**Hand-over after the visit to the regional bomb disposal unit**

They need a remote-controlled tracked robot for bomb disposal. On one run it must inspect a suspect object, grip it, and aim a disruptor, without a change of tools. We expect to sell 100 a year.

**Getting there**
- It goes through 650 mm gaps.
- It fits a van bay 1.5 m long and 950 mm high.
- It weighs no more than 100 kg with the disruptor.
- It climbs 40° stairs unladen and does at least 4.5 km/h on the flat.
- It drags a 100 kg casualty over a floor with a friction of 0.5.

**Handling**
- It lifts 30 kg close in and 18 kg at full reach.
- It reaches the floor, and at least 500 mm ahead of its own front.
- It opens to 180 mm for bags and pipes.
- A load must stay where it is if power fails.

**Disruptor**
- They keep their certified recoilless unit: 2.6 kg, with two clamping seats of 34 mm diameter, 112 and 20 mm long and 36 mm apart.
- Its certified firing unit comes with it. Nothing may fire until a key is turned at the robot, and one failed controller must not be able to fire it.

**Supply and surroundings**
- 24 V, with three hours of mixed work per charge.
- Rain, mud and hosing down afterwards. No wading.
- The operator works by radio and video, and needs an all-round view.

**Money:** about €25,000 works cost, without the disruptor.

**Who makes it:** a medium-sized special-vehicle builder. It has welding, sheet metal, machining, printing and assembly in house. Its regular suppliers do castings, forgings, extrusions, plastic and rubber mouldings, stampings, gears, springs, composites, coatings, circuit boards and cable looms.

# The design

**What the loads come to**

I plan for 90 kg. On a 40° stair the robot pulls itself up with 90 × 9.81 × sin 40° = 570 N. Dragging the casualty takes 490 N, plus about 90 N for rolling. The stair and the drag therefore ask for nearly the same pull, and together they set the gearing.

**One arm or two**

A single arm with the disruptor beside its claw would be lighter, but then every lift would move the disruptor, and every aim would move the claw. I use two separate booms, 200 mm apart, pivoted at the rear of the deck. A turret would aim them sideways, but it adds a large bearing and a rotary cable joint. The tracks can turn the whole robot instead.

From shoulder to fingertips the claw arm is 612 + 400 + 379 = 1,391 mm. Built at that fixed length, the robot would be about 1.69 m long with its claw straight, and 30 kg would always hang at the far end, where it makes 398 Nm before the arm's own weight. So each boom telescopes by 400 mm, and the robot stows at 1.29 m.

**Tracks over driven tyres**

Six bare wheels of 240 mm at 300 mm pitch would let stair edges drop between them. A toothed track needs drive pulleys and a more complex mould. I lay a rubber track straight over three pneumatic tyres a side, which drive it by friction and tension it by their pressure. Twenty steel guides per track run about 1 mm off the tyres' sides. The flat run is 600 mm, against about 326 mm between the edges of a 40° stair with 250 mm treads.

The track's woven aramid carcass runs at a radius of 125 mm. The stair then needs 570 × 0.125 / 2 = 36 Nm a side. One geared motor per side gives 45 Nm at 115 rpm, or 5.4 km/h. Six hub motors would cost more, so three 06B-1 chains per side link the axles. At the 90 Nm peak a chain pulls 90 / 0.035 = 2.6 kN, against a breaking load of 8.9 kN. Each chain has an idler, set by a screw from under the floor.

At the tail, a hinged bar with two rollers steadies the robot against tipping backward. Its 500 N gas spring lets it swing up 50°, so that the robot can enter a 40° stair.

**Lifting 30 kg, or 18 kg far out**

With the claw level, the pads are 953 mm from the pivot drawn in and 1,353 mm extended.
- 30 kg drawn in: 280 Nm, plus 100 Nm allowed for the arm.
- 18 kg extended: 239 Nm, plus 150 Nm.

A geared shoulder would have to carry about 390 Nm. Two self-locking 2,500 N actuators on a 115 mm crank do it with bought parts. With the boom level their lever is 108 mm, which gives 540 Nm; one alone would give 270 and fail. At 90° the lever falls to 57 mm and gives 285 Nm, but there only the claw still overhangs, and 30 kg in it makes 100 Nm. The disruptor's boom needs one actuator: 12 kg at 1.07 m is 126 Nm, and it gives 264.

The inner boom is a 32 × 3 mm square tube of 6061. Fully out it carries about 200 Nm at the outer tube's mouth: 200,000 / 3,080 mm³ = 65 MPa. It stays guided over 120 mm, in a bronze guide and on an acetal sleeve. A Tr12 × 3 screw moves it with 1,000 N and locks itself.

**One worm drive, used twice**

Pitching the claw with 30 kg takes 294 N × 0.341 m = 100 Nm, plus the claw itself. A 15 Nm gearmotor drives a 25-tooth worm wheel; at an efficiency of 0.33 that gives 124 Nm. The 24 Nm left over would hold 7 kg at the pads, and the claw is lighter and sits nearer. The lead angle is about 5°, so the worm holds the load without a brake.

The disruptor's tilt needs far less. The cost aim decides here: the same drive serves both joints, so we make 200 alike instead of two sets of 100. Booms and cheeks are shared for the same reason.

**Wrist and grip**

The roll motor's 6 Nm passes through 30 and 58 teeth and gives about 10.5 Nm, enough for 30 kg held 35 mm off the axis. A spring-applied brake holds it. The hollow spindle houses the grip motor, and a slip ring feeds that, so the claw can turn endlessly.

The grip motor turns a Tr8 × 1.5 screw, whose nut swings both fingers with 4,000 N. At mid-travel each finger gets 2,000 N × 25 mm = 50 Nm, or 333 N at its tip. Lifting 30 kg then needs a friction of 294 / 667 = 0.44, hence rubber pads. At 40° a finger the tips stand about 209 mm apart.

**A hull that keeps rain out**

At 100 a year a cast hull doesn't repay its pattern and machining, and a welded one distorts at the bearing bores. I bolt 10 mm plates of 6061 together, milled to 3 mm in pockets, over a bent 5052 floor. A 3 mm frame bridges the joints of the four walls and gives the deck's seal one unbroken face. A 2 mm cord in a 1.5 mm groove is squeezed by 25 %. The lifts pull the deck up at the claw's pivot with up to 2.8 kN at their rated force, so its 28 M5 screws stand 25 mm apart there.

Most other pieces are milled, turned or laser-cut aluminium. Highly loaded forks and fingers are 7075, axles and worms 42CrMo4. The motor cowls are printed in PA12. The tracks need a mould of their own.

**Power, firing and cables**

Two 12 V, 22 Ah lead-acid blocks hold 528 Wh at their slow rated discharge. Emptied in three hours they give about four fifths of that, a mean of 140 W. Lithium would save several kilograms, but the mass limit doesn't ask for it and the cost aim speaks against it. Lead-acid needs air, so two hooded, meshed vents pierce the nose.

The stop button cuts the contactor, and with it the tracks and both arms. The firing unit gets power only through the stop button, the key and a switch held by a second controller. The main controller has only the fire input.

Outside cables plug into sealed panel sockets or couplers. An energy chain carries them across each telescope, and free loops pass the pitch and tilt joints. A pan-and-tilt camera on the mast gives the all-round view.

**Building and servicing it**

1. Hull plates and floor, then axle carriers, motors, chains and tensioners.
2. Batteries, controller, radio and boards.
3. The deck, built up on the bench with both booms and the mast, then lowered on.
4. Lift actuators, then tyres and tracks, the anti-tip bar and the hatch.

Batteries and board screws are reached through the hatch, with the booms raised.

**Check against the brief**

- 650 mm gap: met, 570 mm over the track guides.
- Van bay: met, 1.29 m long and 840 mm high at the camera's worst tilt, booms lowered.
- 100 kg: met by estimate, 89.6 kg with the disruptor.
- 4.5 km/h: met, 5.4.
- 40° stairs: torque met, 36 Nm plus 4 for rolling, of 45, which leaves a ninth for the chains' losses; balance and grip to be tested.
- Drag: 580 N of 720 N rated, but missed on grip: at the floor's friction of 0.5 the tracks hold only 90 × 9.81 × 0.5 = 441 N. A tow strap from a high anchor at the tail must hang 20 kg of the casualty on the robot, which leaves 392 N of drag and about 110 N of rolling against 540 N of grip. For that the strap must fall 1 in 2 and pass over the anti-tip bar. The anchor's height and mount and the strap's length have to be worked out; traction and backward tipping under the strap's pull to be tested.
- 30 and 18 kg: drive torque met, but missed on wet, smooth objects: at a friction of 0.22 the claw holds 15 kg. The 18 kg needs the centre of mass at least 143 mm behind the front axle, and 179 mm with the 25 % overload usual for lifting gear; to be tested.
- Reach: met, 611 mm ahead of the tracks at boom height. With the telescope out, the claw also reaches the floor, up to about 380 mm ahead of them.
- Opening 180 mm: met at the tips, with 209; further in it narrows. Holding a round pipe that wide is missed when wet: the fingers stand about 33° open each, and even in the pads' vees it takes a friction of about 0.5, or the pipe is squeezed out. The jaws need hooked tips.
- Holding without power: provided by screws, worms and brakes; the screws and worms to be tested under vibration.
- Disruptor: met, with 16 mm clamps on both seats, on its own boom.
- Firing safety: provided in the circuit, to be tested and assessed.
- 24 V: met. Three hours: to be tested.
- Rain, mud and hosing: to be tested, mud also between tyres and tracks, where friction alone drives.
- Radio and all-round video: fitted, range to be tested.
- €25,000: not costed; parts and hours have to be priced before release. Shared drives and booms, lead-acid batteries and few moulds serve it.

Weak spots, all still open:
- The two grips at the tail have no room for a whole hand, so the robot can't be carried by them. They must come off, or someone will try and drop 90 kg.
- No fixed stop ends the lift of either boom, at 90° for the claw's and 70° for the disruptor's. For the claw's that is left to the controller and the actuators' end switches. For the disruptor's it is left to the controller alone: 70° takes only 134 mm of its actuator's 160 mm stroke, so the end switch comes near 90°. Stops that bear the actuators' full push, clear of rods and cables, have to be worked out.
- With a worn chain at peak torque an idler bearing sees 2.3 kN of its 2.4 kN static rating. That is too close for an estimate: the controller must cap the peak at 75 Nm, which makes it 1.9 kN, or the bearing must grow.
- The disruptor aims sideways only by steering, which turns the claw too. Its barrel runs 170 mm beside the claw's middle, so it can't aim at a small object in the claw. The unit must be asked whether setting the object down first will do.
- Wet, smooth objects may slip below the 30 kg rating. The pads' wet friction must be measured and the grip sized to it: at 0.22 each tip needs twice its 333 N, and so a stronger screw and motor.

The model that follows still has the tail grips and the weaker claw without hooked tips, and no anchor for the strap or stops for the booms. All four hold up its release, as do the idler bearings, the costing and the tests of tipping, stair balance, holding without power and firing safety.

design.py (build123d, millimetres) builds the pieces and their assembly, and ends with product, the parts list, where each made piece names the folder of its shop programs. Part 1 of 6:

FILE: design.py
"""Six-wheel tracked bomb disposal robot with a claw boom, a disruptor boom and a camera mast. Its front is toward -x."""

from collections import defaultdict, namedtuple
from itertools import count
from math import acos, asin, atan, atan2, cos, degrees, hypot, pi, radians, sin, sqrt, tan

from build123d import *


YEARLY = 100
PITCH = {2: 0.4, 3: 0.5, 4: 0.7, 5: 0.8, 6: 1, 8: 1.25, 10: 1.5, 12: 1.5, 16: 1.5, 25: 1.5}
CLEARANCE = {2: 2.4, 2.9: 3.4, 3: 3.4, 4: 4.5, 5: 5.5, 6: 6.6, 8: 9, 10: 11}
SUNK_HEAD = 2.24  # ISO 10642 head, in thread diameters
LEAD_IN, PRESS, HEX_PLAY, HARD_HEX_PLAY = 0.5, 0.02, 0.05, 0.12
WAYS = {"+X": Rot(0, 90, 0), "-X": Rot(0, -90, 0), "+Y": Rot(-90, 0, 0), "-Y": Rot(90, 0, 0), "+Z": Rot(0, 0, 0), "-Z": Rot(180, 0, 0)}
HERE = Location()
SIDES = (-1, 1)
CUT = Mode.SUBTRACT

# A set of screws. Each place lies on the tapped face and points toward the head; grip is what the screw passes through.
# Every screw in metal gets medium thread-locker, and those through the hull get sealant under their heads
Screws = namedtuple("Screws", "kind m length grip places")


def at(x, y, z, way="+Z"):
    return Pos(x, y, z) * WAYS[way]


def both_sides(y, points):
    """Places on the two faces y off the middle, pointing outward."""
    return [at(x, side * y, z, "+Y" if side > 0 else "-Y") for side in SIDES for x, z in points]


def on_face(z, points, way="+Z"):
    return [at(x, y, z, way) for x, y in points]


def on_circle(d, number, centre=HERE, start=45):
    return [centre * Rot(0, 0, start + 360 * k / number) * Pos(d / 2, 0, 0) for k in range(number)]


def grid(us, vs):
    return [(u, v) for u in us for v in vs]


# ---------------------------------------------------------------- sizes: hull
HULL_END, HULL_SIDE, PLATE = 395, 170, 10
HULL_INSIDE, SIDE_MIDDLE = HULL_SIDE - PLATE, HULL_SIDE - PLATE / 2
FLOOR_Z, DECK_UNDER, HULL_CHAMFER = 60, 225, 50
PAN_T, PAN_BEND = 3, 5
POCKET_DEPTH, POCKET_R, POCKET_TOP = 7, 8.5, 202  # lightening pockets
# Deck and hatch seat metal on metal. A rubber cord in a groove seals each: it is squeezed by 25 % and fills 78 %
CORD_D, GROOVE_W, GROOVE_DEPTH, DECK_CORD, HATCH_CORD = 2, 2.7, 1.5, 10.3, 3.5
DECK_FRAME_T, DECK_FRAME_W = 3, 12.5
SEAL_T, SEAL_FREE = 1, 1.2  # gaskets on milled faces
HULL_TOP = DECK_UNDER - DECK_FRAME_T
DECK_Z = DECK_UNDER + PLATE
HATCH_X, HATCH_L, HATCH_W, HATCH_H, HATCH_RIM, HATCH_SCREW_INSET = -175, 310, 250, 20, 16, 9.5
RAIL_X, RAIL_Z, RAIL_T, RAIL_H, RAIL_SLOT = (-385, 245), 204, 18, 40, 20
GRIP_AT, GRIP_D, GRIP_L, EAR_T = (407, 252), 34, 58, 5
EYE_Y, EYE_Z = 130, (146, 196)
LAMPS = [at(-HULL_END, y, 190, "-X") for y in (-110, 110)]
INTERCOM = at(-HULL_END, 0, 140, "-X")
STOP_BUTTON, POWER_SWITCH, ARMING_KEY = (at(HULL_END, y, z, "+X") for y, z in ((62, 192), (100, 206), (100, 182)))
REAR_PORTS = [at(HULL_END, -95 + 23 * k, 190, "+X") for k in range(4)]
(FIRING_SOCKET, CAMERA_SOCKET), FEED_THROUGHS, FEED_THROUGH_D = REAR_PORTS[::2], REAR_PORTS[1::2], 10
NOSE_CAMERA = at(-HULL_END, 0, 196, "-X")
CHARGE_SOCKET = at(-HULL_END, 110, 140, "-X")
BREATHERS, BREATHER_D = [at(-HULL_END, y, z, "-X") for y, z in ((-120, 134), (140, 205))], 25  # a low inlet and a high outlet air the batteries
TRUNK_SOCKETS, REACH_SOCKETS = on_face(DECK_Z, grid([372], (-34, 34))), on_face(DECK_Z, grid([303], (-28, 28)))
LIFT_SOCKETS, MAST_SOCKET = on_face(DECK_Z, grid([38], (-84, -14, 84))), at(284, 0, DECK_Z)
SOCKET_H, SOCKET_THREAD = 6, 8
GROMMET_D = 7
BRIDGES, LANE = [Pos(x, 0, 0) for x in (106, 235)], 12  # cable lanes under the deck
BRIDGE_SCREWS = Screws("Button", 3, 6, 2, on_face(DECK_UNDER, grid([0], (-149, 0, 149)), "-Z"))
SLOPE_X, SLOPE_Z = HULL_END - HULL_CHAMFER / 2, FLOOR_Z + HULL_CHAMFER / 2
END_SCREWS = Screws("Button", 5, 20, PLATE, both_sides(HULL_INSIDE, grid((PLATE / 2 - HULL_END, HULL_END - PLATE / 2), (125, 175))))
PAN_SCREWS = Screws("Button", 5, 16, PAN_T, on_face(FLOOR_Z, grid((-270, -90, 90, 270), (-SIDE_MIDDLE, SIDE_MIDDLE)), "-Z")
                    + [Pos(end * SLOPE_X, side * SIDE_MIDDLE, SLOPE_Z) * Rot(0, end * 135, 0) for end in SIDES for side in SIDES])
# Each deck screw is tightened to 4.5 kN, and they stand close beside the pivots, which the rated lift pulls up
DECK_SCREWS = Screws("Button", 5, 25, PLATE + DECK_FRAME_T, on_face(HULL_TOP, grid((-365, -260, -150, -40, 130, 215, *range(265, 366, 25)), (-SIDE_MIDDLE, SIDE_MIDDLE))
                                                                    + grid([PLATE / 2 - HULL_END], (-36, 36)) + grid([HULL_END - PLATE / 2], (-145, -55, 55, 145))))
HATCH_SCREWS = Screws("Sunk", 5, 30, HATCH_H, on_face(DECK_Z, grid([HATCH_X + side * (HATCH_L / 2 - HATCH_SCREW_INSET) for side in SIDES], (-50, 0, 50))
                                                      + grid([HATCH_X + side * 60 for side in SIDES], [side * (HATCH_W / 2 - HATCH_SCREW_INSET) for side in SIDES])))
ACCESSORY_SCREWS = Screws("Button", 5, 10, 0, [at(x, HULL_SIDE, 194, "+Y") for x in (178, 193)])  # they close the holes of an accessory point
RAIL_SCREWS = Screws("Cap", 4, 16, 8, both_sides(HULL_SIDE, grid((-330, -70, 190), [RAIL_Z + RAIL_SLOT / 2])))
EAR_SCREWS = Screws("Button", 5, 16, EAR_T, both_sides(HULL_SIDE, [(350, 211), (376, 197)]))
GRIP_SCREWS = Screws("Button", 8, 20, EAR_T, both_sides(HULL_SIDE, [GRIP_AT]))
EYE_BOLTS = Screws("Eye", 10, 17, 6, [at(HULL_END, y, z, "+X") for z in EYE_Z for y in (-EYE_Y, EYE_Y)])

# ---------------------------------------------------------------- sizes: running gear (z of its turned pieces runs outward from the centre line)
AXLE_PITCH, TYRE_D, TYRE_W, TYRE_Y = 300, 240, 84, 240
TRACK_W, BELT_T, CLEAT_H, CLEAT_ROOT, CLEAT_TOP, CLEATS = 80, 7, 13, 29, 16, 40
AXLE_Z = TYRE_D / 2 + BELT_T + CLEAT_H
GUIDE_T, GUIDE_W, GUIDE_GAP, GUIDE_LEG, GUIDE_SEAT, GUIDE_SLOT = 2, 18, TYRE_W + 2, 50, 4.6, (14, 45, 8)
GUIDE_SEAT_W, GUIDE_BEND = GUIDE_W + 0.5, 6
CARCASS_W, CARCASS_T, CARCASS_EYE = 74, 1.2, 6  # the guides are riveted through the track's woven carcass
RIVET_Y, RIVET_GRIP, RIVET_SHOULDER = 24, 12, 0.3
RIVET_SINK = BELT_T + CLEAT_H - GUIDE_SEAT + GUIDE_T - RIVET_GRIP
RIM_T, RIM_SEAT, RIM_DEPTH, RIM_FLANGE, RIM_BEND, HUB_BOSS = 3, 51, 28, 64, 4, 32
VALVE, VALVE_D = Rot(0, 0, 75) * at(RIM_SEAT, 0, 13, "+X"), 8
AXLE_D, SPACER_D, SPACER_L = 20, 25, 20
SPROCKET_Z = (108, 128)  # inner and outer chain line
COLLAR_Z, INNER_BEARING_Z, OUTER_BEARING_Z, CARRIER_END, HUB_Z, HUB_END = 148, 152, 184, 204, 216, 268
SPROCKET_HUB = 36
HUB_KEY_Z, HUB_KEY_L, SPROCKET_KEY_L = 240, 32, 16
KEY_W, KEY_FLOOR, KEY_ROOF = 6, 6.5, 12.8  # DIN 6885 on a 20 shaft
CHAIN_PITCH, CHAIN_ROLLER, CHAIN_H, CHAIN_W, TOOTH_W = 9.525, 6.35, 8, 13, 5.3  # ISO 06B-1
SPROCKET_TEETH, SPROCKET_TIP, SPROCKET_PITCH_D = 23, 37, 70
CHAIN_OUT = (SPROCKET_PITCH_D + CHAIN_H) / 2
MOTOR_BAY_X, MOTOR_OFFSET, MOTOR_FACE, MOTOR_D = 150, 51, 94, 80
# An idler sprocket presses on each upper strand: with 0.8 kN at the rated torque, and 2.3 kN at the peak on a worn-out chain; its bearing's static rating is 2.4 kN.
# Its slide runs on a nut bar that is never loosened, and a draw screw under the floor pan sets it
IDLER_TEETH, IDLER_TIP, IDLER_PITCH_D, IDLER_BORE, IDLER_RING, IDLER_W, IDLER_SPACER_D = 15, 24.6, 45.8, 10, 17, 9, 22
SLIDE_X, SLIDE_Z, SLIDE_T, SLIDE_LUG, SLIDE_TRAVEL, SLIDE_PLAY = (-13, 36), (-84, 13), 10, 12, 40, 0.1  # the travel takes up 1.3 % of wear or more
SLOT_OFFSET, SLIDE_SCREW_Z, TONGUE_W, NUT_BAR_W, NUT_BAR_T, SLIDE_COVER_T = 22, (130, 152), 13, 18, 3, 3
SLIDE_FACE, IDLER_TOP = HULL_INSIDE - SLIDE_T, (SPROCKET_PITCH_D + IDLER_PITCH_D) / 2
# Each chain: its span, its links, how far along the span its idler stands, and whether the slide's slot lies beyond the idler (1) or before it.
SHORT_SPAN = MOTOR_BAY_X - MOTOR_OFFSET
CHAINS = {"Chain 95": (SHORT_SPAN, 44, 48.5, 1), "Chain 205": (AXLE_PITCH - SHORT_SPAN, 66, MOTOR_OFFSET + SLOT_OFFSET, -1), "Chain 300": (AXLE_PITCH, 86, AXLE_PITCH / 2 - SLOT_OFFSET, 1)}
CHAIN_STARTS = {-1: (0, SHORT_SPAN, -AXLE_PITCH), 1: (AXLE_PITCH, AXLE_PITCH - SHORT_SPAN, 0)}  # the left chains run rearward from here, the right ones forward
CARRIER_SCREWS = Screws("Cap", 6, 16, 8, on_circle(70, 4, Pos(0, 0, HULL_SIDE)))
WHEEL_BOLTS = Screws("Button", 8, 16, 2 * RIM_T, on_circle(70, 4, Pos(0, 0, TYRE_Y - RIM_T), 30))
RIM_BOLTS = Screws("Button", 5, 12, 2 * RIM_T, on_circle(56, 4, Pos(0, 0, TYRE_Y - RIM_T), 75))  # they hold an inflated wheel together off its hub
MOTOR_SCREWS = Screws("Sunk", 6, 20, PLATE, on_circle(66, 4, Pos(0, 0, MOTOR_FACE)))
BRACKET_SCREWS = Screws("Button", 6, 16, PAN_T, on_face(FLOOR_Z, grid((-85, 0, 85), [MOTOR_FACE + PLATE / 2]), "-Z"))
BRACKETS = [Pos(MOTOR_BAY_X, 0, 0) * Rot(0, 0, turn) for turn in (180, 0)]
TENSIONER_SCREWS = Screws("Button", 8, 25, PLATE + SLIDE_COVER_T, [at(0, HULL_INSIDE, z, "+Y") for z in SLIDE_SCREW_Z])
DRAW_SCREW = Screws("Button", 6, 70, PAN_T + 3, [at(0, 0, FLOOR_Z, "-Z")])
IDLER_MOUNTS = dict(zip(SPROCKET_Z, (("Long idler spacer", 45), ("Short idler spacer", 25))))  # spacer and bolt of each chain line


def axle_place(x, side):
    return at(x, 0, AXLE_Z, "+Y" if side > 0 else "-Y")


def tensioner_frames(side):
    """Of the nut bars: on the centre line, with y toward the side plate."""
    return [Pos(start - side * (x + hand * SLOT_OFFSET), 0, 0) * Rot(0, 0, 90 - 90 * side) for start, (_, _, x, hand) in zip(CHAIN_STARTS[side], CHAINS.values())]


def slide_frames(side):
    """On the axes of the draw screws, with x toward each slide's slot."""
    return [Pos(start - side * x, side * (SLIDE_FACE + SLIDE_T / 2), 0) * Rot(0, 0, 90 + 90 * side * hand) for start, (_, _, x, hand) in zip(CHAIN_STARTS[side], CHAINS.values())]


def idler_offset(line):
    """From the slide to the idler of a chain line."""
    return SLIDE_FACE - line - (SPACER_L + IDLER_W) / 2


def strand(run, height):
    """The slope and the length of the chain from the top of a sprocket to the bottom of an idler."""
    apart = hypot(run, height)
    slope = asin(IDLER_TOP / apart) - atan2(height, run)
    return slope, sqrt(apart ** 2 - IDLER_TOP ** 2) + IDLER_TOP * slope


def tensioner_height(chain):
    """Above the axles, with a new chain just taut."""
    (span, links, x, _), height = CHAINS[chain], IDLER_TOP
    while span + strand(x, height)[1] + strand(span - x, height)[1] < (links - SPROCKET_TEETH) * CHAIN_PITCH:
        height -= 0.1
    return height


# ---------------------------------------------------------------- sizes: batteries and electronics
BATTERY, BATTERY_X, BATTERY_STEP, FRAME_T = (77, 181, 167), -228, 77, 8
BATTERY_POSTS = grid([BATTERY_X], (-99, 99))
TRAY_X, TRAY_Z, TRAY_L, TRAY_W, TRAY_T, STANDOFF_L = -42, 150, 160, 196, 2, 10
TRAY_POSTS = grid((TRAY_X - 72, TRAY_X + 60), (-67, 67))
POST_D, BOARD_T, BOARD_L, MAIN_BOARD_W, ARM_BOARD_W, ARM_BOARD_Y, BOARD_MARGIN = 10, 1.6, 150, 70, 58, 67, 4.5
BOARD_Z = TRAY_Z + STANDOFF_L
FLOOR_UNITS = {"Drive controller": (-10, 0), "Contactor": (-95, -30), "Radio": (300, 0)}
UNIT_SCREWS = Screws("Button", 4, 8, PAN_T, on_face(0, [(-16, 0), (16, 0)], "-Z"))
FIRING_UNIT = at(-85, -HULL_INSIDE, 199, "+Y")
FIRING_UNIT_SCREWS = UNIT_SCREWS._replace(length=16, grip=PLATE)
BATTERY_POST_SCREWS = Screws("Button", 5, 20, PAN_T + FRAME_T, on_face(FLOOR_Z + FRAME_T, BATTERY_POSTS, "-Z"))
BATTERY_BAR_SCREWS = Screws("Button", 5, 16, 6, on_face(FLOOR_Z + BATTERY[2], BATTERY_POSTS))
TRAY_POST_SCREWS = Screws("Button", 5, 16, PAN_T, on_face(FLOOR_Z, TRAY_POSTS, "-Z"))
TRAY_SCREWS = Screws("Button", 5, 10, TRAY_T, on_face(TRAY_Z, TRAY_POSTS))
REST_W = 8
REST_SCREWS = Screws("Tapping", 2.9, 9.5, TRAY_T, on_face(TRAY_Z + TRAY_T, grid([TRAY_X + (TRAY_L - REST_W) / 2], (-50, 50)), "-Z"))


def board_holes(width):
    x, y = BOARD_L / 2 - BOARD_MARGIN, width / 2 - BOARD_MARGIN
    return grid((-x, 0), (-y, y))


BOARDS = [("Main board", 0, MAIN_BOARD_W), ("Arm board", -ARM_BOARD_Y, ARM_BOARD_W), ("Arm board", ARM_BOARD_Y, ARM_BOARD_W)]
STANDOFFS = [(TRAY_X + x, y0 + y) for _, y0, width in BOARDS for x, y in board_holes(width)]
BOARD_SCREWS = Screws("Button", 3, 8, BOARD_T, on_face(BOARD_Z, STANDOFFS))
# The nets of each socket, from pin 1 on.
MAIN_SOCKETS = {
    "J1": ["VBAT", "GND"],
    "J2": ["VBAT", "+24V", "+24V", "RUN", "RUN", "KEYED"],
    "J3": ["RUN", "COIL"],
    "J4": ["BUS_A", "BUS_B", "GND"],
    "J5": ["+12V", "GND", "BUS_A", "BUS_B", "VIDEO_MOUNT", "GND"],
    "J6": ["+12V", "GND", "BUS_A", "BUS_B", "VIDEO_CLAW", "GND"],
    "J7": ["+24V", "LAMP1", "+24V", "LAMP2", "+12V", "GND", "MIC", "SPEAKER", "+12V", "GND", "VIDEO_NOSE", "GND", "GND", "VBAT"],
    "J8": ["+12V", "GND", "BUS_A", "BUS_B", "MIC", "SPEAKER", "VIDEO", "GND"],
    "J9": ["+12V", "GND", "PAN", "+12V", "GND", "TILT", "+12V", "GND", "ZOOM", "VIDEO_MAST", "GND"],
    "J10": ["+12V", "GND", "VIDEO_REAR", "GND"],
    "J11": ["TOOL_POWER", "GND", "ARM", "FIRE"],
}
ARM_SOCKETS = {
    "J1": ["GND", "+24V"],
    "J2": ["+12V", "GND", "BUS_A", "BUS_B", "VIDEO", "GND"],
    "J3": ["PITCH_A", "+5V", "PITCH_POS", "ROLL_POWER", "ROLL_SPEED", "ROLL_POS", "GRIP_POWER", "GRIP_SPEED", "GRIP_POS", "VIDEO",
           "PITCH_B", "GND", "+12V", "GND", "ROLL_WAY", "GND", "GRIP_RETURN", "GRIP_WAY", None, "GND"],
    **{ref: [f"{axis}_A", "+5V", f"{axis}_POS", f"{axis}_B", "GND", None] for ref, axis in (("J4", "REACH"), ("J5", "LIFT1"), ("J6", "LIFT2"))},
}

# ---------------------------------------------------------------- sizes: booms (x forward from the pivot, z up)
PIVOT_X, PIVOT_Z, BOOM_Y = 340, 340, 100
CLAW_LIFT, CLAW_REACH, CLAW_PITCH, CLAW_ROLL, FINGER_OPEN = 14.5, 0, -36, 65, 11
MOUNT_LIFT, MOUNT_REACH, MOUNT_TILT = -2.5, 108, -13
STROKE = 400
BOOM, SLIDER, TUBE_WALL, TUBE_R = 50, 32, 3, 4
BOOM_X, SLIDER_X = (-20, 510), (-6, 564)  # cold-drawn tubes; 120 of the inner one stay guided at full stroke
ROOT_REAR, SPIGOT_END, GEAR_FLOOR, REACH_MOTOR_X, REACH_TEETH = -38, SLIDER_X[0], -24, BOOM_X[0], 42
REACH_MOTOR_Z = -REACH_TEETH
LINER, LINER_L, GUIDE_FLANGE, TUBE_PLAY = 43.6, 32, 4, 0.4  # sleeve and guide run in PTFE grease
SLEEVE_END = BOOM_X[1] - LINER_L - STROKE
CHEEK_T, CRANK, CRANK_R, PIN_D, PIVOT_D, BUSH_D = 8, (93, 68), 16, 12, 25, 28
CHEEK_OUT = BOOM / 2 + CHEEK_T
POST_Y, POST_T, POST_W, PIN_SEAT = 34.7, 15, 54, 5
FOOT_TOP = DECK_Z + PLATE - PIVOT_Z
SADDLE_X, SADDLE_L, SADDLE_H = 112, 24, 12
BRACE_X = 35
ACTUATOR_Y, ACTUATOR_BASE, ROD_D, LUG_W, CLEVIS_W = 52, (15, 257), 20, 16, 34
PLUG_L, PLUG_BOLT_X = 46, (527, 553)
CARRIER_W, CARRIER_H, CARRIER_FOOT, CARRIER_PITCH, CARRIER_WALL, CARRIER_PIN_D = 18, 18, 26, 20, 1.6, 4  # the energy chains and their end brackets
CARRIER_EAR, CARRIER_LINKS = (-(CARRIER_FOOT + CARRIER_H) / 2 - 0.5, CARRIER_H / 2), {"claw": 28, "mount": 25}
CHAIN_END_SCREWS = Screws("Button", 3, 6, 3.2, on_face(0, [(-8.5, 0), (8.5, 0)]))
CHAIN_END_TAPPING_SCREWS = CHAIN_END_SCREWS._replace(kind="Tapping", m=2.9, length=9.5)
FIXED_BRACKETS = {"claw": Pos(385, 0, BOOM / 2), "mount": Pos(460, 0, BOOM / 2)}  # the one outer boom is tapped for both
REACH_MOTOR = at(REACH_MOTOR_X, 0, REACH_MOTOR_Z, "-X") * Rot(0, 0, 90)
ROOT_SCREWS = Screws("Sunk", 5, 20, CHEEK_T, both_sides(BOOM / 2, [(-13, 17), (-13, -17), (-10, -60)]))
SADDLE_SCREWS = Screws("Sunk", 5, 20, CHEEK_T, both_sides(BOOM / 2, grid((SADDLE_X - 6, SADDLE_X + 6), ((BOOM + SADDLE_H) / 2, -(BOOM + SADDLE_H) / 2))))
BRACE_SCREWS = Screws("Button", 4, 16, CHEEK_T, both_sides(BOOM / 2, grid([BRACE_X], (-30, -62))))
GEAR_COVER_SCREWS = Screws("Button", 3, 8, 3, [at(ROOT_REAR, y, z, "-X") for y, z in grid((-20, 20), (20, REACH_MOTOR_Z - 20))])
GUIDE_SCREWS = Screws("Button", 4, 8, TUBE_WALL, both_sides(BOOM / 2 - TUBE_WALL, grid([BOOM_X[1] - 12], (-10, 10))))
NUT_SCREWS = Screws("Sunk", 4, 12, 7.5, both_sides(SLIDER / 2 - TUBE_WALL, grid((SLEEVE_END - 23, SLEEVE_END - 9), [0])))
PIVOT_SCREWS = Screws("Button", 4, 16, POST_T - PIN_SEAT, on_circle(16, 3, at(0, POST_Y + PIN_SEAT, 0, "+Y"), -90))
POST_SCREWS = Screws("Sunk", 8, 25, PLATE, on_face(FOOT_TOP, grid((-15, 15), (-POST_Y - POST_T / 2, POST_Y + POST_T / 2)), "-Z"))
FOOT_SCREWS = Screws("Cap", 8, 20, PLATE, on_face(FOOT_TOP - PLATE, grid((-36, 36), (-42, 42))))
CLEVIS_SCREWS = Screws("Cap", 6, 16, PLATE, on_face(DECK_Z - ACTUATOR_BASE[1], [(-21, 0), (21, 0)], "-Z"))
CLEVISES = [Pos(ACTUATOR_BASE[0], y, ACTUATOR_BASE[1]) * Rot(0, 0, turn) for y, turn in ((-BOOM_Y - ACTUATOR_Y, 180), (BOOM_Y - ACTUATOR_Y, 180), (BOOM_Y + ACTUATOR_Y, 0))]

# ---------------------------------------------------------------- sizes: worm drive (y along the wheel's shaft, x toward the motor)
# At the rated 120 Nm the teeth carry 3.2 kN: 130 MPa at the root of one tooth alone, and 465 MPa on the flanks, where aluminium bronze bears 660.
WORM_MODULE, WHEEL_TEETH, WHEEL_W, WORM_D, WORM_L, WORM_BACKLASH = 3, 25, 24, 33, 44, 0.08
WHEEL_R, WORM_LEAD = WORM_MODULE * WHEEL_TEETH / 2, round(pi * WORM_MODULE, 3)
WORM_Z, WORM_TIP, WORM_ROOT = WHEEL_R + WORM_D / 2, WORM_D + 2 * WORM_MODULE, WORM_D - 2.4 * WORM_MODULE
WORM_GAP = round(WORM_LEAD / 2 - (WORM_D - WORM_ROOT) * tan(radians(20)), 1)
WORM_SHIM = 0.5  # picked at assembly to preload the worm's bearings
CASE_X, CASE_Y, CASE_R, CASE_TOP, CASE_STEP, CASE_BORE, CASE_CORNER = 40, 22, 47, 78, 29, 86, 28
CASE_PLATE, PLATE_SPIGOT, COWL_WALL, SHAFT_D, SHAFT_HEX, WHEEL_HEX = 8, 2, 2.5, 20, 17, 22
HEAD_OUT, WHEEL_BEARING_Y = CASE_Y + CASE_PLATE, CASE_Y - PLATE_SPIGOT
FORK_Y, FORK_T = HEAD_OUT + 2, 6
GEARMOTOR_D, GEARMOTOR_L, GEARMOTOR_HEX, GEARMOTOR_PILOT = 32, 115, 6, 18
WORM_MOTOR_D, WORM_MOTOR_L, WORM_GEARHEAD_L, WORM_MOTOR_HEX, WORM_MOTOR_PILOT, WORM_SOCKET, MOTOR_PLATE_T, MOTOR_LEAD = 42, 140, 59, 10, 25, 12, 5, 92
WORM_MOTOR_X, WORM_MOTOR_COLLAR = CASE_X + MOTOR_PLATE_T, 20
MOTOR_SOCKET_Y = HEAD_OUT + 1.5  # proud of the side plate, so that fingers reach the plug's nut
PITCH_AT, TILT_AT, HEAD_REAR, HEAD_STEP = (612, 8), (666, 12), WORM_MOTOR_X + WORM_MOTOR_L + 4, (96, 26)
RIB_Y, RIB_H = 6, 10  # ribs of the head plates grip the inner boom from above and below
WORM_MOTOR = at(WORM_MOTOR_X, 0, WORM_Z, "-X")
COWL_BRACKET = Pos(HEAD_REAR - 16, 0, CASE_TOP) * Rot(0, 0, 180)
END_PLATE_HOLES = grid((-17, 17), (WORM_Z - 19, WORM_Z + 19))
GEARMOTOR_SCREWS = Screws("Sunk", 3, 8, 4, on_circle(26, 4))
WORM_MOTOR_SCREWS = Screws("Sunk", 4, 12, MOTOR_PLATE_T - 0.2, on_circle(36, 4))
CASE_SCREWS = Screws("Sunk", 4, 16, CASE_PLATE, both_sides(CASE_Y, [(-34, -34), (-41, 24), (41, 24), (38, -38)]))
MOTOR_PLATE_SCREWS = Screws("Button", 4, 12, MOTOR_PLATE_T, [at(CASE_X, y, z, "+X") for y, z in END_PLATE_HOLES])
WORM_CAP_SCREWS = Screws("Button", 4, 12, 5, [at(-CASE_X, y, z, "-X") for y, z in END_PLATE_HOLES])
HEAD_BOLTS = Screws("Button", 8, 25, HEAD_OUT - SLIDER / 2, both_sides(SLIDER / 2, [(PITCH_AT[0] - x, -PITCH_AT[1]) for x in PLUG_BOLT_X]))
HEAD_COWL_SCREWS = Screws("Tapping", 2.9, 16, CASE_PLATE, both_sides(CASE_Y, grid((115, 178), [32])))
RISER_COWL_SCREWS = Screws("Tapping", 2.9, 16, CASE_PLATE, both_sides(CASE_Y, [(60, 8 - CASE_R)]))

# ---------------------------------------------------------------- sizes: wrist and claw (x forward from the pitch axis)
WRIST_X, WRIST_Z, WRIST_CROWN, COVER_T, FRONT_COVER_T = (95, 192), (-32, 44), 63, 3, 5
ROLL_TEETH, ROLL_PINION_TEETH, PINION_TEETH, GEAR_W = 58, 30, 20, 8  # module 1
ROLL_MOTOR_Z = (ROLL_TEETH + ROLL_PINION_TEETH) / 2
ROLL_BEARING_X, ROLL_FLOOR, ROLL_GEAR_X, SPINDLE_X, GRIP_MOTOR_X = (124, 172), 179, 182, (119, 198), 182
WRIST_MOTOR_L, WRIST_SEAL, SMALL_HEX, SMALL_PILOT, SMALL_SHAFT = 65, (50, 58, 4), 5, 10, 13
ROLL_BRAKE_D, ROLL_BRAKE_L = 24, 14
GRIP_LEAD, GRIP_BEARING, GRIP_STOP_T = 1.5, (8, 21, 4), 8  # DIN 103 Tr8x1.5 and a needle thrust bearing: 4000 N take 3.4 Nm at a friction of 0.15
PALM_T, PALM_W, PALM_POST, FINGER_PIVOT, FINGER_T, FINGER_SWING = 9, 16, 18, (229, 36), 5, 40
NUT_L, NUT_PIN_Z, SWIVEL_D, SWIVEL_FLATS, LEVER_SHUT = 16, 11, 10, 7, -FINGER_SWING / 2  # 4000 N on the nut press each pad with 385 N
FINGER_Y = PALM_W / 2 + 0.2
PALM_END = round(FINGER_PIVOT[0] + (FINGER_PIVOT[1] - NUT_PIN_Z) * tan(radians(FINGER_SWING + LEVER_SHUT)) + NUT_L / 2, 1)  # the nut's face, with the claw wide open
FINGER_L, JAW_X, JAW_H, ELBOW, JAW_HOLES = 150, (88, 112), 18, (38, 25), [(95, -11), (105, -18)]
PAD_T, PAD_W, PAD_VEE = 8, 25, (128, 20, 5)  # a vee across each pad takes pipes and handles: its place, width and depth
ROLL_MOTOR = at(ROLL_FLOOR - GEARMOTOR_SCREWS.grip, 0, ROLL_MOTOR_Z, "+X")
GRIP_MOTOR = at(GRIP_MOTOR_X, 0, 0, "+X")
WRIST_SOCKET = at(WRIST_X[0] + 11, 0, WRIST_Z[0], "-Z")
CLAW_CAMERA = at(140, -FORK_Y - FORK_T, 6, "-Y")
WRIST_CORNERS = grid((-27, 27), (WRIST_Z[0] + 5, WRIST_Z[1] - 2))
FORK_SCREWS = Screws("Sunk", 5, 16, FORK_T, both_sides(FORK_Y, grid((137, 151, 165), (-24, 28))))
FRONT_COVER_SCREWS = Screws("Sunk", 3, 10, FRONT_COVER_T, [at(WRIST_X[1], y, z, "+X") for y, z in WRIST_CORNERS])
REAR_COVER_SCREWS = Screws("Sunk", 3, 8, COVER_T, [at(WRIST_X[0], y, z, "-X") for y, z in WRIST_CORNERS])
SLIP_RING_SCREWS = Screws("Sunk", 3, 8, COVER_T, [at(WRIST_X[0], y, 0, "-X") for y in (-4.5, 4.5)])
PALM_SCREWS = Screws("Sunk", 4, 16, PALM_T, [at(SPINDLE_X[1], y, z, "+X") for y, z in grid((-15, 15), (-15, 15))])
GRIP_STOP_SCREWS = Screws("Button", 5, 16, GRIP_STOP_T, [at(PALM_END, 0, side * FINGER_PIVOT[1], "+X") for side in SIDES])
CLAW_CAMERA_SCREWS = Screws("Button", 3, 8, 2.5, [CLAW_CAMERA * Pos(0, y, 0) for y in (-12, 12)])
JAW_SCREWS = Screws("Button", 4, 10, FINGER_T, both_sides(FINGER_Y, JAW_HOLES))
ELBOW_SCREWS = Screws("Button", 4, 10, FINGER_T, both_sides(FINGER_Y, [ELBOW]))

# ---------------------------------------------------------------- sizes: disruptor mount (x along the barrel from the tilt axis)
RISER_LEAN, CRADLE_Z, CRADLE_T, BARREL_Z, BARREL_Y, BARREL_D = 28, 111, 8, 183, 30, 34
RISER = Rot(0, -90 - RISER_LEAN, 0)
CLAMP_X, CLAMP_T, CLAMP_W, CLAMP_GAP, CAP_H, CLAMP_SCREW_Y = (-75, 8), 16, 54, 0.5, 22, 22
ANCHOR_AT, ANCHOR_L, ANCHOR_H = (456, 80), 24, 12
ANCHOR_BRACKET = Pos(ANCHOR_AT[0], 0, ANCHOR_AT[1] + ANCHOR_H / 2)
AIMING_CAMERA = Pos(46, 42, CRADLE_Z + CRADLE_T)
FIRING_POSTS = Pos(-35, 50, CRADLE_Z + CRADLE_T)
BINDING_POSTS = on_circle(13, 3, Pos(0, 0, 18), 0)  # both wires and the screen
FLUTE_X, FLUTE_Z, FLUTE_W, FLUTE_DEPTH = range(-84, -35, 16), (66, 88), 8, 2
CRADLE_SCREWS = Screws("Sunk", 5, 20, CRADLE_T, on_face(CRADLE_Z, grid((-59, -15), (CASE_PLATE / 2 - HEAD_OUT, HEAD_OUT - CASE_PLATE / 2))))
BARREL_SADDLE_SCREWS = Screws("Button", 5, 20, CRADLE_T, on_face(CRADLE_Z + CRADLE_T, grid([0], (-36, 36)), "-Z"))
CAP_SCREWS = Screws("Cap", 5, 30, CAP_H, on_face(0, [(0, -CLAMP_SCREW_Y), (0, CLAMP_SCREW_Y)]))
MOUNT_BOLTS = Screws("Button", 8, 35, FORK_Y + FORK_T - SLIDER / 2, both_sides(SLIDER / 2, grid(PLUG_BOLT_X, [0])))
ANCHOR_SCREWS = Screws("Button", 4, 16, FORK_T, both_sides(FORK_Y, grid((ANCHOR_AT[0] - 6, ANCHOR_AT[0] + 6), [ANCHOR_AT[1]])))

# ---------------------------------------------------------------- sizes: mast and camera head
MAST_X, MAST_D, UPPER_MAST_D, MAST_WALL, MAST_FOOT_D, MAST_FOOT_H = 345, 32, 28, 1.9, 50, 90
MAST_Z, UPPER_MAST_Z, MAST_SLIT = (DECK_Z + 20, 538), (440, 622), 36
MAST_CLAMP_Z, UPPER_CLAMP_Z, MAST_CLAMP_T, CLAMP_SLIT, CLAMP_EAR = (509, 526), (590, 610), 10, 4, 9
ANTENNA_BRACKET_Z, PUCK_BRACKET_Z, ANTENNA_X, PUCK_X, REAR_CAMERA_X = 388, 491, -35, 71, 64
PAN_Z, PAN_X, PAN_Y, PAN_TEETH, PAN_FLOOR, PAN_ROOF, PAN_COVER_T = (648, 696), 24, (-56, 28), 40, 661, 680, 2
PAN_SERVO = at(0, -(PAN_TEETH + PINION_TEETH) / 2, PAN_FLOOR + 3, "-Z")
CAMERA_Z, CAMERA_TILT, CAMERA_BOX, IDLE_ARM_T = 770, 29, (110, 52, 56), 6
TILT_SERVO = at(0, -PAN_Y[1] - 5, CAMERA_Z, "+Y")
SERVO_HOLES = [Pos(x, 15, 0) for x in (-6, 6)]
PAN_SERVO_SCREWS = Screws("Sunk", 3, 8, 3, [PAN_SERVO * hole for hole in SERVO_HOLES])
TILT_SERVO_SCREWS = Screws("Sunk", 3, 10, 5, [TILT_SERVO * hole for hole in SERVO_HOLES])
MAST_FOOT_SCREWS = Screws("Button", 5, 20, PLATE, on_circle(40, 4, at(0, 0, DECK_Z, "-Z")))
MAST_OUTLET = Rot(0, 0, 150) * at(MAST_D / 2, 0, DECK_Z + MAST_FOOT_H + 12, "+X")
MAST_SET_SCREWS = [at(MAST_D / 2 + 10, 0, DECK_Z + z, "+X") for z in (40, 75)]
PAN_FLOOR_SCREWS = Screws("Button", 3, 8, PAN_COVER_T, on_face(PAN_Z[0], grid((-19.5, 19.5), (-50, 22)), "-Z"))
PAN_LID_SCREWS = Screws("Button", 3, 8, PAN_COVER_T + SEAL_T, on_face(PAN_Z[1], grid((-19.5, 19.5), (-22, 22))))
IDLE_ARM_SCREWS = Screws("Button", 4, 12, IDLE_ARM_T, [at(x, PAN_Y[1], 670, "+Y") for x in (-15, 15)])
YOKE_COVER_SCREWS = Screws("Button", 3, 8, COVER_T, [at(x, PAN_Y[0], z, "-Y") for x, z in grid((-19, 19), (665, 708, 756))])
HOOD_SCREWS = Screws("Button", 3, 8, PAN_COVER_T + SEAL_T, on_face(CAMERA_BOX[2] / 2, grid((-50.5, 50.5), (-20, 20))))
ZOOM_SCREWS = Screws("Button", 3, 8, 4, on_face(4 - CAMERA_BOX[2] / 2, [(-15, 0), (20, 0)], "-Z"))
CAMERA_FEET, CAMERA_PLUG = on_face(0, [(-13, 0), (13, 0)], "-Z"), at(0, 0, -12, "-Z")
CAMERA_PLUG_HOLE = 13  # the nut of the camera's IEC 61076-2-104 M8 plug screws home inside it

# ---------------------------------------------------------------- sizes: anti-tip bar
CROSS_T, CROSS_Z, CROSS_W, TAIL_ARM_T, TAIL_POST_W, TAIL_PIN_D = 6, (124, 168), 300, 8, 20, 10
TAIL_PIVOT, TAIL_ARM_Y = (413, 109), TAIL_POST_W / 2 + 0.2
TAIL_X = HULL_END + CROSS_T
ROLLER_AT, ROLLER_D, ROLLER_W, ROLLER_HUB, ROLLER_Y, ROLLER_AXLE_D = (615, 53), 48, 20, 15, 72, 16
STRUT_ENDS, STRUT_D, STRUT_ROD_D, STRUT_EYE_W, STRUT_STROKE = ((413, 211), (572, 55)), 18, 8, 10, 80  # the gas spring lets the bar swing up 50 degrees, enough to enter a 40 degree stair
STRUT_L = hypot(STRUT_ENDS[1][0] - STRUT_ENDS[0][0], STRUT_ENDS[1][1] - STRUT_ENDS[0][1])
CROSS_SCREWS = Screws("Button", 6, 16, CROSS_T, [at(HULL_END, y, EYE_Z[0], "+X") for y in (-28, 28)])
TAIL_SCREWS = Screws("Sunk", 6, 20, CROSS_T, [at(TAIL_X, 0, z, "-X") for z in (134, 158)])
TAIL_PIN_SCREWS = Screws("Button", 6, 16, TAIL_ARM_T, both_sides(TAIL_ARM_Y, [TAIL_PIVOT, STRUT_ENDS[1]]))

BEARINGS = {"6004": (20, 42, 12), "708": (8, 22, 7), "7203": (17, 40, 12), "6802": (15, 24, 5), "6904": (20, 37, 9), "6808": (40, 52, 7)}


# ---------------------------------------------------------------- sketches and features
def outline(*corners):
    """A polygon; a corner's third number is its radius."""
    points = [c[:2] for c in corners]
    clockwise = sum(a[0] * b[1] - b[0] * a[1] for a, b in zip(points, points[1:] + points[:1])) < 0
    with BuildSketch(mode=Mode.PRIVATE) as sketch:
        Polygon(*(points[::-1] if clockwise else points), align=None)
        for u, v, radius in (c for c in corners if len(c) > 2 and c[2]):
            fillet(sketch.vertices().sort_by_distance((u, v, 0))[0], radius)
    return sketch.sketch


def rect(u0, v0, u1, v1, radius=0):
    return outline((u0, v0, radius), (u1, v0, radius), (u1, v1, radius), (u0, v1, radius))


def centred(length, width, radius=0, centre=(0, 0)):
    u, v = centre
    return rect(u - length / 2, v - width / 2, u + length / 2, v + width / 2, radius)


def disc(d, *centres):
    with BuildSketch(mode=Mode.PRIVATE) as sketch:
        with Locations(*(centres or [(0, 0)])):
            Circle(d / 2)
    return sketch.sketch


def slot(a, b, width):
    with BuildSketch(mode=Mode.PRIVATE) as sketch:
        with Locations(((a[0] + b[0]) / 2, (a[1] + b[1]) / 2)):
            SlotCenterToCenter(hypot(b[0] - a[0], b[1] - a[1]), width, rotation=degrees(atan2(b[1] - a[1], b[0] - a[0])))
    return sketch.sketch


def hexagon(across_flats, centre=(0, 0)):
    with BuildSketch(mode=Mode.PRIVATE) as sketch:
        with Locations(centre):
            RegularPolygon(across_flats / 2, 6, major_radius=False)
    return sketch.sketch


def along_x(sketch, x0, x1, mode=Mode.ADD):
    """Extrudes a sketch drawn in (y, z)."""
    extrude(Plane.YZ.offset(x0) * sketch, amount=x1 - x0, dir=(1, 0, 0), mode=mode)


def along_y(sketch, y0, y1, mode=Mode.ADD):
    """Extrudes a sketch drawn in (x, z)."""
    extrude(Plane.XZ.offset(-y0) * sketch, amount=y1 - y0, dir=(0, 1, 0), mode=mode)


def along_z(sketch, z0, z1, mode=Mode.ADD):
    extrude(Plane.XY.offset(z0) * sketch, amount=z1 - z0, dir=(0, 0, 1), mode=mode)


def turned(*corners, places=(HERE,), mode=Mode.ADD):
    """Revolves a half section (radius, z) about the z axis of each place; a corner's third number is its chamfer."""
    spots, points = [Vector(c[0], 0, c[1]) for c in corners], []
    for k, corner in enumerate(corners):
        beside = (spots[k - 1], spots[(k + 1) % len(spots)])
        points += [spots[k] + (other - spots[k]).normalized() * corner[2] for other in beside] if len(corner) > 2 else [spots[k]]
    solid = Solid.revolve(Face(Wire.make_polygon(points)), 360, Axis.Z)
    add([solid.moved(place) for place in places], mode=mode)


def ring(bore, outside, z0, z1):
    turned((bore / 2, z0), (outside / 2, z0), (outside / 2, z1), (bore / 2, z1))


def holes(d, depth, places):
    """Flat-bottomed or through holes, down from each place."""
    turned((0, 0), (d / 2, 0), (d / 2, -depth), (0, -depth), places=places, mode=CUT)


def seats(d, depth, places):
    """Bores with a lead-in."""
    turned((0, 0), (d / 2 + LEAD_IN, 0), (d / 2, -LEAD_IN), (d / 2, -depth), (0, -depth), places=places, mode=CUT)


def threads(m, depth, places):
    """Blind tapped holes, drilled two pitches deeper."""
    core, floor = (m - PITCH[m]) / 2, depth + 2 * PITCH[m]
    turned((0, 0), (m / 2, 0), (m / 2, -depth), (core, -depth), (core, -floor), (0, -floor - core * tan(radians(20))), places=places, mode=CUT)


def moved(screws, *frames):
    return screws._replace(places=[frame * place for frame in frames for place in screws.places])


def tapped(screws, through=0):
    if through:
        holes(screws.m, through, screws.places)
    else:
        threads(screws.m, screws.length - screws.grip + 2 * PITCH[screws.m], screws.places)


def drilled(screws, below=0.5):
    """The clearance holes of a set of screws, and countersinks for heads that lie up to so far below the face."""
    r, top, head = CLEARANCE[screws.m] / 2, screws.grip, SUNK_HEAD * screws.m / 2
    mouth = [(r, top - head + r), (head + below, top + below), (0, top + below)] if screws.kind == "Sunk" else [(r, top), (0, top)]
    turned((0, 0), (r, 0), *mouth, places=screws.places, mode=CUT)


def keyseat(z, length):
    along_x(slot((0, z - (length - KEY_W) / 2), (0, z + (length - KEY_W) / 2), KEY_W), KEY_FLOOR, AXLE_D, CUT)


def keyway(z0, z1):
    along_z(rect(0, -KEY_W / 2, KEY_ROOF, KEY_W / 2), z0, z1, CUT)


def gear(module, teeth, backlash, helix=0):
    """Involute teeth of 20 degrees, one of them on +x."""
    pitch = module * teeth / 2 / cos(radians(helix))
    pressure = atan(tan(radians(20)) / cos(radians(helix)))
    base, root, tip = pitch * cos(pressure), pitch - 1.25 * module, pitch + module
    start = max(base, root)

    def flank(tooth, r, side):
        roll = acos(min(base / r, 1))
        half = pi / teeth / 2 - backlash / pitch / 2 + tan(pressure) - pressure - tan(roll) + roll
        return Vector(r, 0).rotate(Axis.Z, 360 * tooth / teeth + side * degrees(half))

    edges = []
    for k in range(teeth):
        for side in SIDES:
            edges.append(Edge.make_three_point_arc(*(flank(k, r, side) for r in (start, (start + tip) / 2, tip))))
            if root < base:
                edges.append(Edge.make_line(flank(k, root, side), flank(k, base, side)))
        edges += [Edge.make_line(flank(k, tip, -1), flank(k, tip, 1)), Edge.make_line(flank(k, root, 1), flank(k + 1, root, -1))]
    return Face(Wire(edges))


def groove(shape, inset, z):
    """For a sealing cord that runs so far inside an outline, up from the face at z."""
    along_z(shape(inset - GROOVE_W / 2) - shape(inset + GROOVE_W / 2), z, z + GROOVE_DEPTH, CUT)


def camera_screws(place, plate):
    return moved(Screws("Button", 4, 16, plate, CAMERA_FEET), place)


def camera_holes(place, plate):
    drilled(camera_screws(place, plate))
    holes(CAMERA_PLUG_HOLE, plate, [place])


# ---------------------------------------------------------------- hull
def side_plate(side):
    low, knee = HULL_END - HULL_CHAMFER, FLOOR_Z + HULL_CHAMFER
    axles = [axle_place(k * AXLE_PITCH, side) for k in (-1, 0, 1)]
    lands = [(frame * Pos(x, 0, 0)).position.X for frame in slide_frames(side) for x in (SLIDE_X[0] - 3, SLIDE_X[1] + 3)]  # the slides bear between the pockets
    with BuildPart() as plate:
        along_y(outline((-HULL_END, HULL_TOP), (-HULL_END, knee), (-low, FLOOR_Z, 8), (low, FLOOR_Z, 8), (HULL_END, knee), (HULL_END, HULL_TOP)), side * HULL_INSIDE, side * HULL_SIDE)
        for x, way in ((-AXLE_PITCH, 1), (0, -1), (0, 1), (AXLE_PITCH, -1)):
            *near, far = sorted(u for u in (way * (edge - x) for edge in lands) if 0 < u < AXLE_PITCH / 2)
            corners = ((10, 80), (far, 80), (far, POCKET_TOP), (10, POCKET_TOP), (45, 165), (45, 115))
            if near:  # beside the short chain's slide
                corners = ((near[-1], 80), (far, 80), (far, 184), (near[-1], 184))
            elif (x, way, side) == (0, -1, -1):  # under the firing unit
                corners = ((10, 80), (far, 80), (far, 188), (45, 188), (45, 115))
            pocket = outline(*((x + way * u, z, POCKET_R) for u, z in corners))
            along_y(pocket, side * HULL_INSIDE, side * (HULL_INSIDE + POCKET_DEPTH), CUT)
        for x in (frame.position.X for frame in slide_frames(side)):  # room for the draw screws' nuts
            along_y(slot((x, FLOOR_Z - 10), (x, FLOOR_Z + 3), 16), side * HULL_INSIDE, side * (HULL_INSIDE + 1.5), CUT)
        holes(52, PLATE, [axle * Pos(0, 0, HULL_SIDE) for axle in axles])
        for screws in (moved(CARRIER_SCREWS, *axles), RAIL_SCREWS, EAR_SCREWS, ACCESSORY_SCREWS):
            tapped(screws, PLATE)
        for screws in (END_SCREWS, moved(TENSIONER_SCREWS, *tensioner_frames(side)), moved(FIRING_UNIT_SCREWS, FIRING_UNIT)):
            drilled(screws)
        tapped(PAN_SCREWS)
        tapped(DECK_SCREWS)
    return plate.part


def make_left_side_plate():
    return side_plate(-1)


def make_right_side_plate():
    return side_plate(1)

def end_plate(end, pocket_top, *pockets):
    along_x(rect(-HULL_INSIDE, FLOOR_Z + HULL_CHAMFER, HULL_INSIDE, HULL_TOP), end * (HULL_END - PLATE), end * HULL_END)
    for y0, y1 in pockets:
        along_x(rect(y0, FLOOR_Z + HULL_CHAMFER + 12, y1, pocket_top, POCKET_R), end * (HULL_END - PLATE), end * (HULL_END - PLATE + POCKET_DEPTH), CUT)
    tapped(END_SCREWS)
    tapped(DECK_SCREWS)


def make_front_plate():
    with BuildPart() as plate:
        end_plate(-1, POCKET_TOP, (-94, -16), (16, 94))
        holes(12, PLATE, [*LAMPS, INTERCOM, NOSE_CAMERA, CHARGE_SOCKET])
        holes(BREATHER_D, PLATE, BREATHERS)
    return plate.part


def make_rear_plate():
    with BuildPart() as plate:
        end_plate(1, 170, (-110, -45), (45, 110))
        tapped(EYE_BOLTS, PLATE)
        tapped(CROSS_SCREWS, PLATE)
        holes(16, PLATE, [STOP_BUTTON])
        holes(12, PLATE, [POWER_SWITCH, ARMING_KEY, FIRING_SOCKET, CAMERA_SOCKET])
        holes(FEED_THROUGH_D, PLATE, FEED_THROUGHS)
    return plate.part


def make_floor_pan():
    low, knee = HULL_END - HULL_CHAMFER, FLOOR_Z + HULL_CHAMFER
    lip, heel, outer = PAN_T * sin(radians(45)), low + PAN_T * tan(radians(22.5)), PAN_BEND + PAN_T
    with BuildPart() as pan:
        along_y(outline((-HULL_END, knee), (-low, FLOOR_Z, PAN_BEND), (low, FLOOR_Z, PAN_BEND), (HULL_END, knee), (HULL_END + lip, knee - lip),
                        (heel, FLOOR_Z - PAN_T, outer), (-heel, FLOOR_Z - PAN_T, outer), (-HULL_END - lip, knee - lip)), -HULL_SIDE, HULL_SIDE)
        for screws in (PAN_SCREWS, moved(BRACKET_SCREWS, *BRACKETS), BATTERY_POST_SCREWS, TRAY_POST_SCREWS, moved(UNIT_SCREWS, *on_face(FLOOR_Z, FLOOR_UNITS.values()))):
            drilled(screws)
        drilled(moved(DRAW_SCREW, *slide_frames(-1), *slide_frames(1)))
    return pan.part


def hatch_outline(inset=0):
    return centred(HATCH_L - 2 * inset, HATCH_W - 2 * inset, 28 - inset, (HATCH_X, 0))


def hull_opening(inset):
    return centred(2 * (HULL_END - inset), 2 * (HULL_SIDE - inset), 18 - inset)


def make_deck():
    with BuildPart() as deck:
        along_z(centred(2 * HULL_END, 2 * HULL_SIDE, 3) - hatch_outline(HATCH_RIM), DECK_UNDER, DECK_Z)
        for screws in (DECK_SCREWS, moved(CLEVIS_SCREWS, *CLEVISES), moved(MAST_FOOT_SCREWS, Pos(MAST_X, 0, 0))):
            drilled(screws)
        tapped(HATCH_SCREWS, PLATE)
        tapped(moved(FOOT_SCREWS, *(Pos(PIVOT_X, side * BOOM_Y, PIVOT_Z) for side in SIDES)), PLATE)
        holes(16, PLATE, [*TRUNK_SOCKETS, MAST_SOCKET])
        holes(12, PLATE, REACH_SOCKETS + LIFT_SOCKETS)
        groove(hull_opening, DECK_CORD, DECK_UNDER)
        tapped(moved(BRIDGE_SCREWS, *BRIDGES))
        along_z(rect(-378, -152, -336, 152, POCKET_R), DECK_UNDER, DECK_UNDER + POCKET_DEPTH, CUT)
        for side in SIDES:
            along_z(rect(-326, side * 128, -25, side * 154, POCKET_R) + rect(56, side * 12, 190, side * 142, POCKET_R) + rect(202, side * 12, 270, side * 74, POCKET_R),
                    DECK_UNDER, DECK_UNDER + POCKET_DEPTH, CUT)
    return deck.part


def make_cable_bridge():
    with BuildPart() as bridge:
        along_z(centred(16, 308, 3), DECK_UNDER - BRIDGE_SCREWS.grip, DECK_UNDER)
        for y in (side * LANE * (k + 0.5) for side in SIDES for k in range(1, 7)):
            along_z(slot((-2, y), (2, y), 4), DECK_UNDER - BRIDGE_SCREWS.grip, DECK_UNDER, CUT)
        drilled(BRIDGE_SCREWS)
    return bridge.part


def make_deck_frame():
    """It bridges the corners of the hull's four plates, and gives the deck's cord one unbroken face."""
    with BuildPart() as frame:
        along_z(centred(2 * HULL_END, 2 * HULL_SIDE, 3) - hull_opening(DECK_FRAME_W), HULL_TOP, DECK_UNDER)
        drilled(DECK_SCREWS)
    return frame.part


def make_hatch():
    with BuildPart() as hatch:
        along_z(hatch_outline(), DECK_Z, DECK_Z + HATCH_H)
        along_z(hatch_outline(HATCH_RIM), DECK_Z, DECK_Z + HATCH_H - 3, CUT)
        groove(hatch_outline, HATCH_CORD, DECK_Z)
        drilled(HATCH_SCREWS)
    return hatch.part


def rail_section():
    """Two 8 mm T-slots for accessories."""
    corners = [(0, RAIL_Z + RAIL_H), (0, RAIL_Z), (RAIL_T, RAIL_Z)]
    for z in (RAIL_Z + RAIL_SLOT / 2, RAIL_Z + 1.5 * RAIL_SLOT):
        half = [(RAIL_T, 4), (RAIL_T - 3, 4), (RAIL_T - 3, 7.5), (RAIL_SCREWS.grip, 7.5)]
        corners += [(y, z - v) for y, v in half] + [(y, z + v) for y, v in reversed(half)]
    return corners + [(RAIL_T, RAIL_Z + RAIL_H)]


def make_rail():
    half = (RAIL_X[1] - RAIL_X[0]) / 2
    with BuildPart() as rail:
        along_x(outline(*rail_section()), -half, half)
        drilled(moved(RAIL_SCREWS, Pos(-sum(RAIL_X) / 2, -HULL_SIDE, 0)))
    return rail.part


def make_grip_ear():
    x, z = GRIP_AT
    with BuildPart() as ear:
        along_y(outline((328, 213, 6), (380, 183, 6), (x + 26, z + 4, 16), (x - 4, z + 26, 16)), HULL_SIDE, HULL_SIDE + EAR_T)
        drilled(EAR_SCREWS)
        drilled(GRIP_SCREWS)
    return ear.part


def make_lifting_grip():
    with BuildPart() as grip:
        turned((0, 0), (GRIP_D / 2, 0, 1), (GRIP_D / 2, -GRIP_L, 3), (0, -GRIP_L))
        tapped(GRIP_SCREWS._replace(places=[HERE]))
    return grip.part


# ---------------------------------------------------------------- running gear
def make_bearing_carrier():
    _, outside, width = BEARINGS["6004"]
    flange, seat = HULL_SIDE + CARRIER_SCREWS.grip, (outside - PRESS) / 2
    with BuildPart() as carrier:
        turned((seat, INNER_BEARING_Z, LEAD_IN), (25.9, INNER_BEARING_Z, 1), (25.9, HULL_SIDE), (42, HULL_SIDE, LEAD_IN), (42, flange, LEAD_IN), (28, flange), (28, CARRIER_END, 1),
               (seat, CARRIER_END, LEAD_IN), (seat, OUTER_BEARING_Z), (18.5, OUTER_BEARING_Z), (18.5, INNER_BEARING_Z + width), (seat, INNER_BEARING_Z + width))
        drilled(CARRIER_SCREWS)
    return carrier.part


def make_axle():
    r, z0, z1 = AXLE_D / 2, SPROCKET_Z[0] + 1, HUB_END - 1
    with BuildPart() as axle:
        turned((0, z0), (r, z0, LEAD_IN), (r, COLLAR_Z), (SPACER_D / 2, COLLAR_Z), (SPACER_D / 2, INNER_BEARING_Z), (r, INNER_BEARING_Z), (r, z1, 1), (0, z1))
        threads(8, 18, [at(0, 0, z0, "-Z"), at(0, 0, z1)])
        for z in SPROCKET_Z:
            keyseat(z + SPACER_L / 2, SPROCKET_KEY_L)
        keyseat(HUB_KEY_Z, HUB_KEY_L)
    return axle.part


def sleeve(bore, outside, length):
    with BuildPart() as piece:
        turned((bore / 2, 0, 0.3), (outside / 2, 0, 0.3), (outside / 2, length, 0.3), (bore / 2, length, 0.3))
    return piece.part


def make_axle_spacer():
    return sleeve(AXLE_D + 0.1, SPACER_D, SPACER_L)
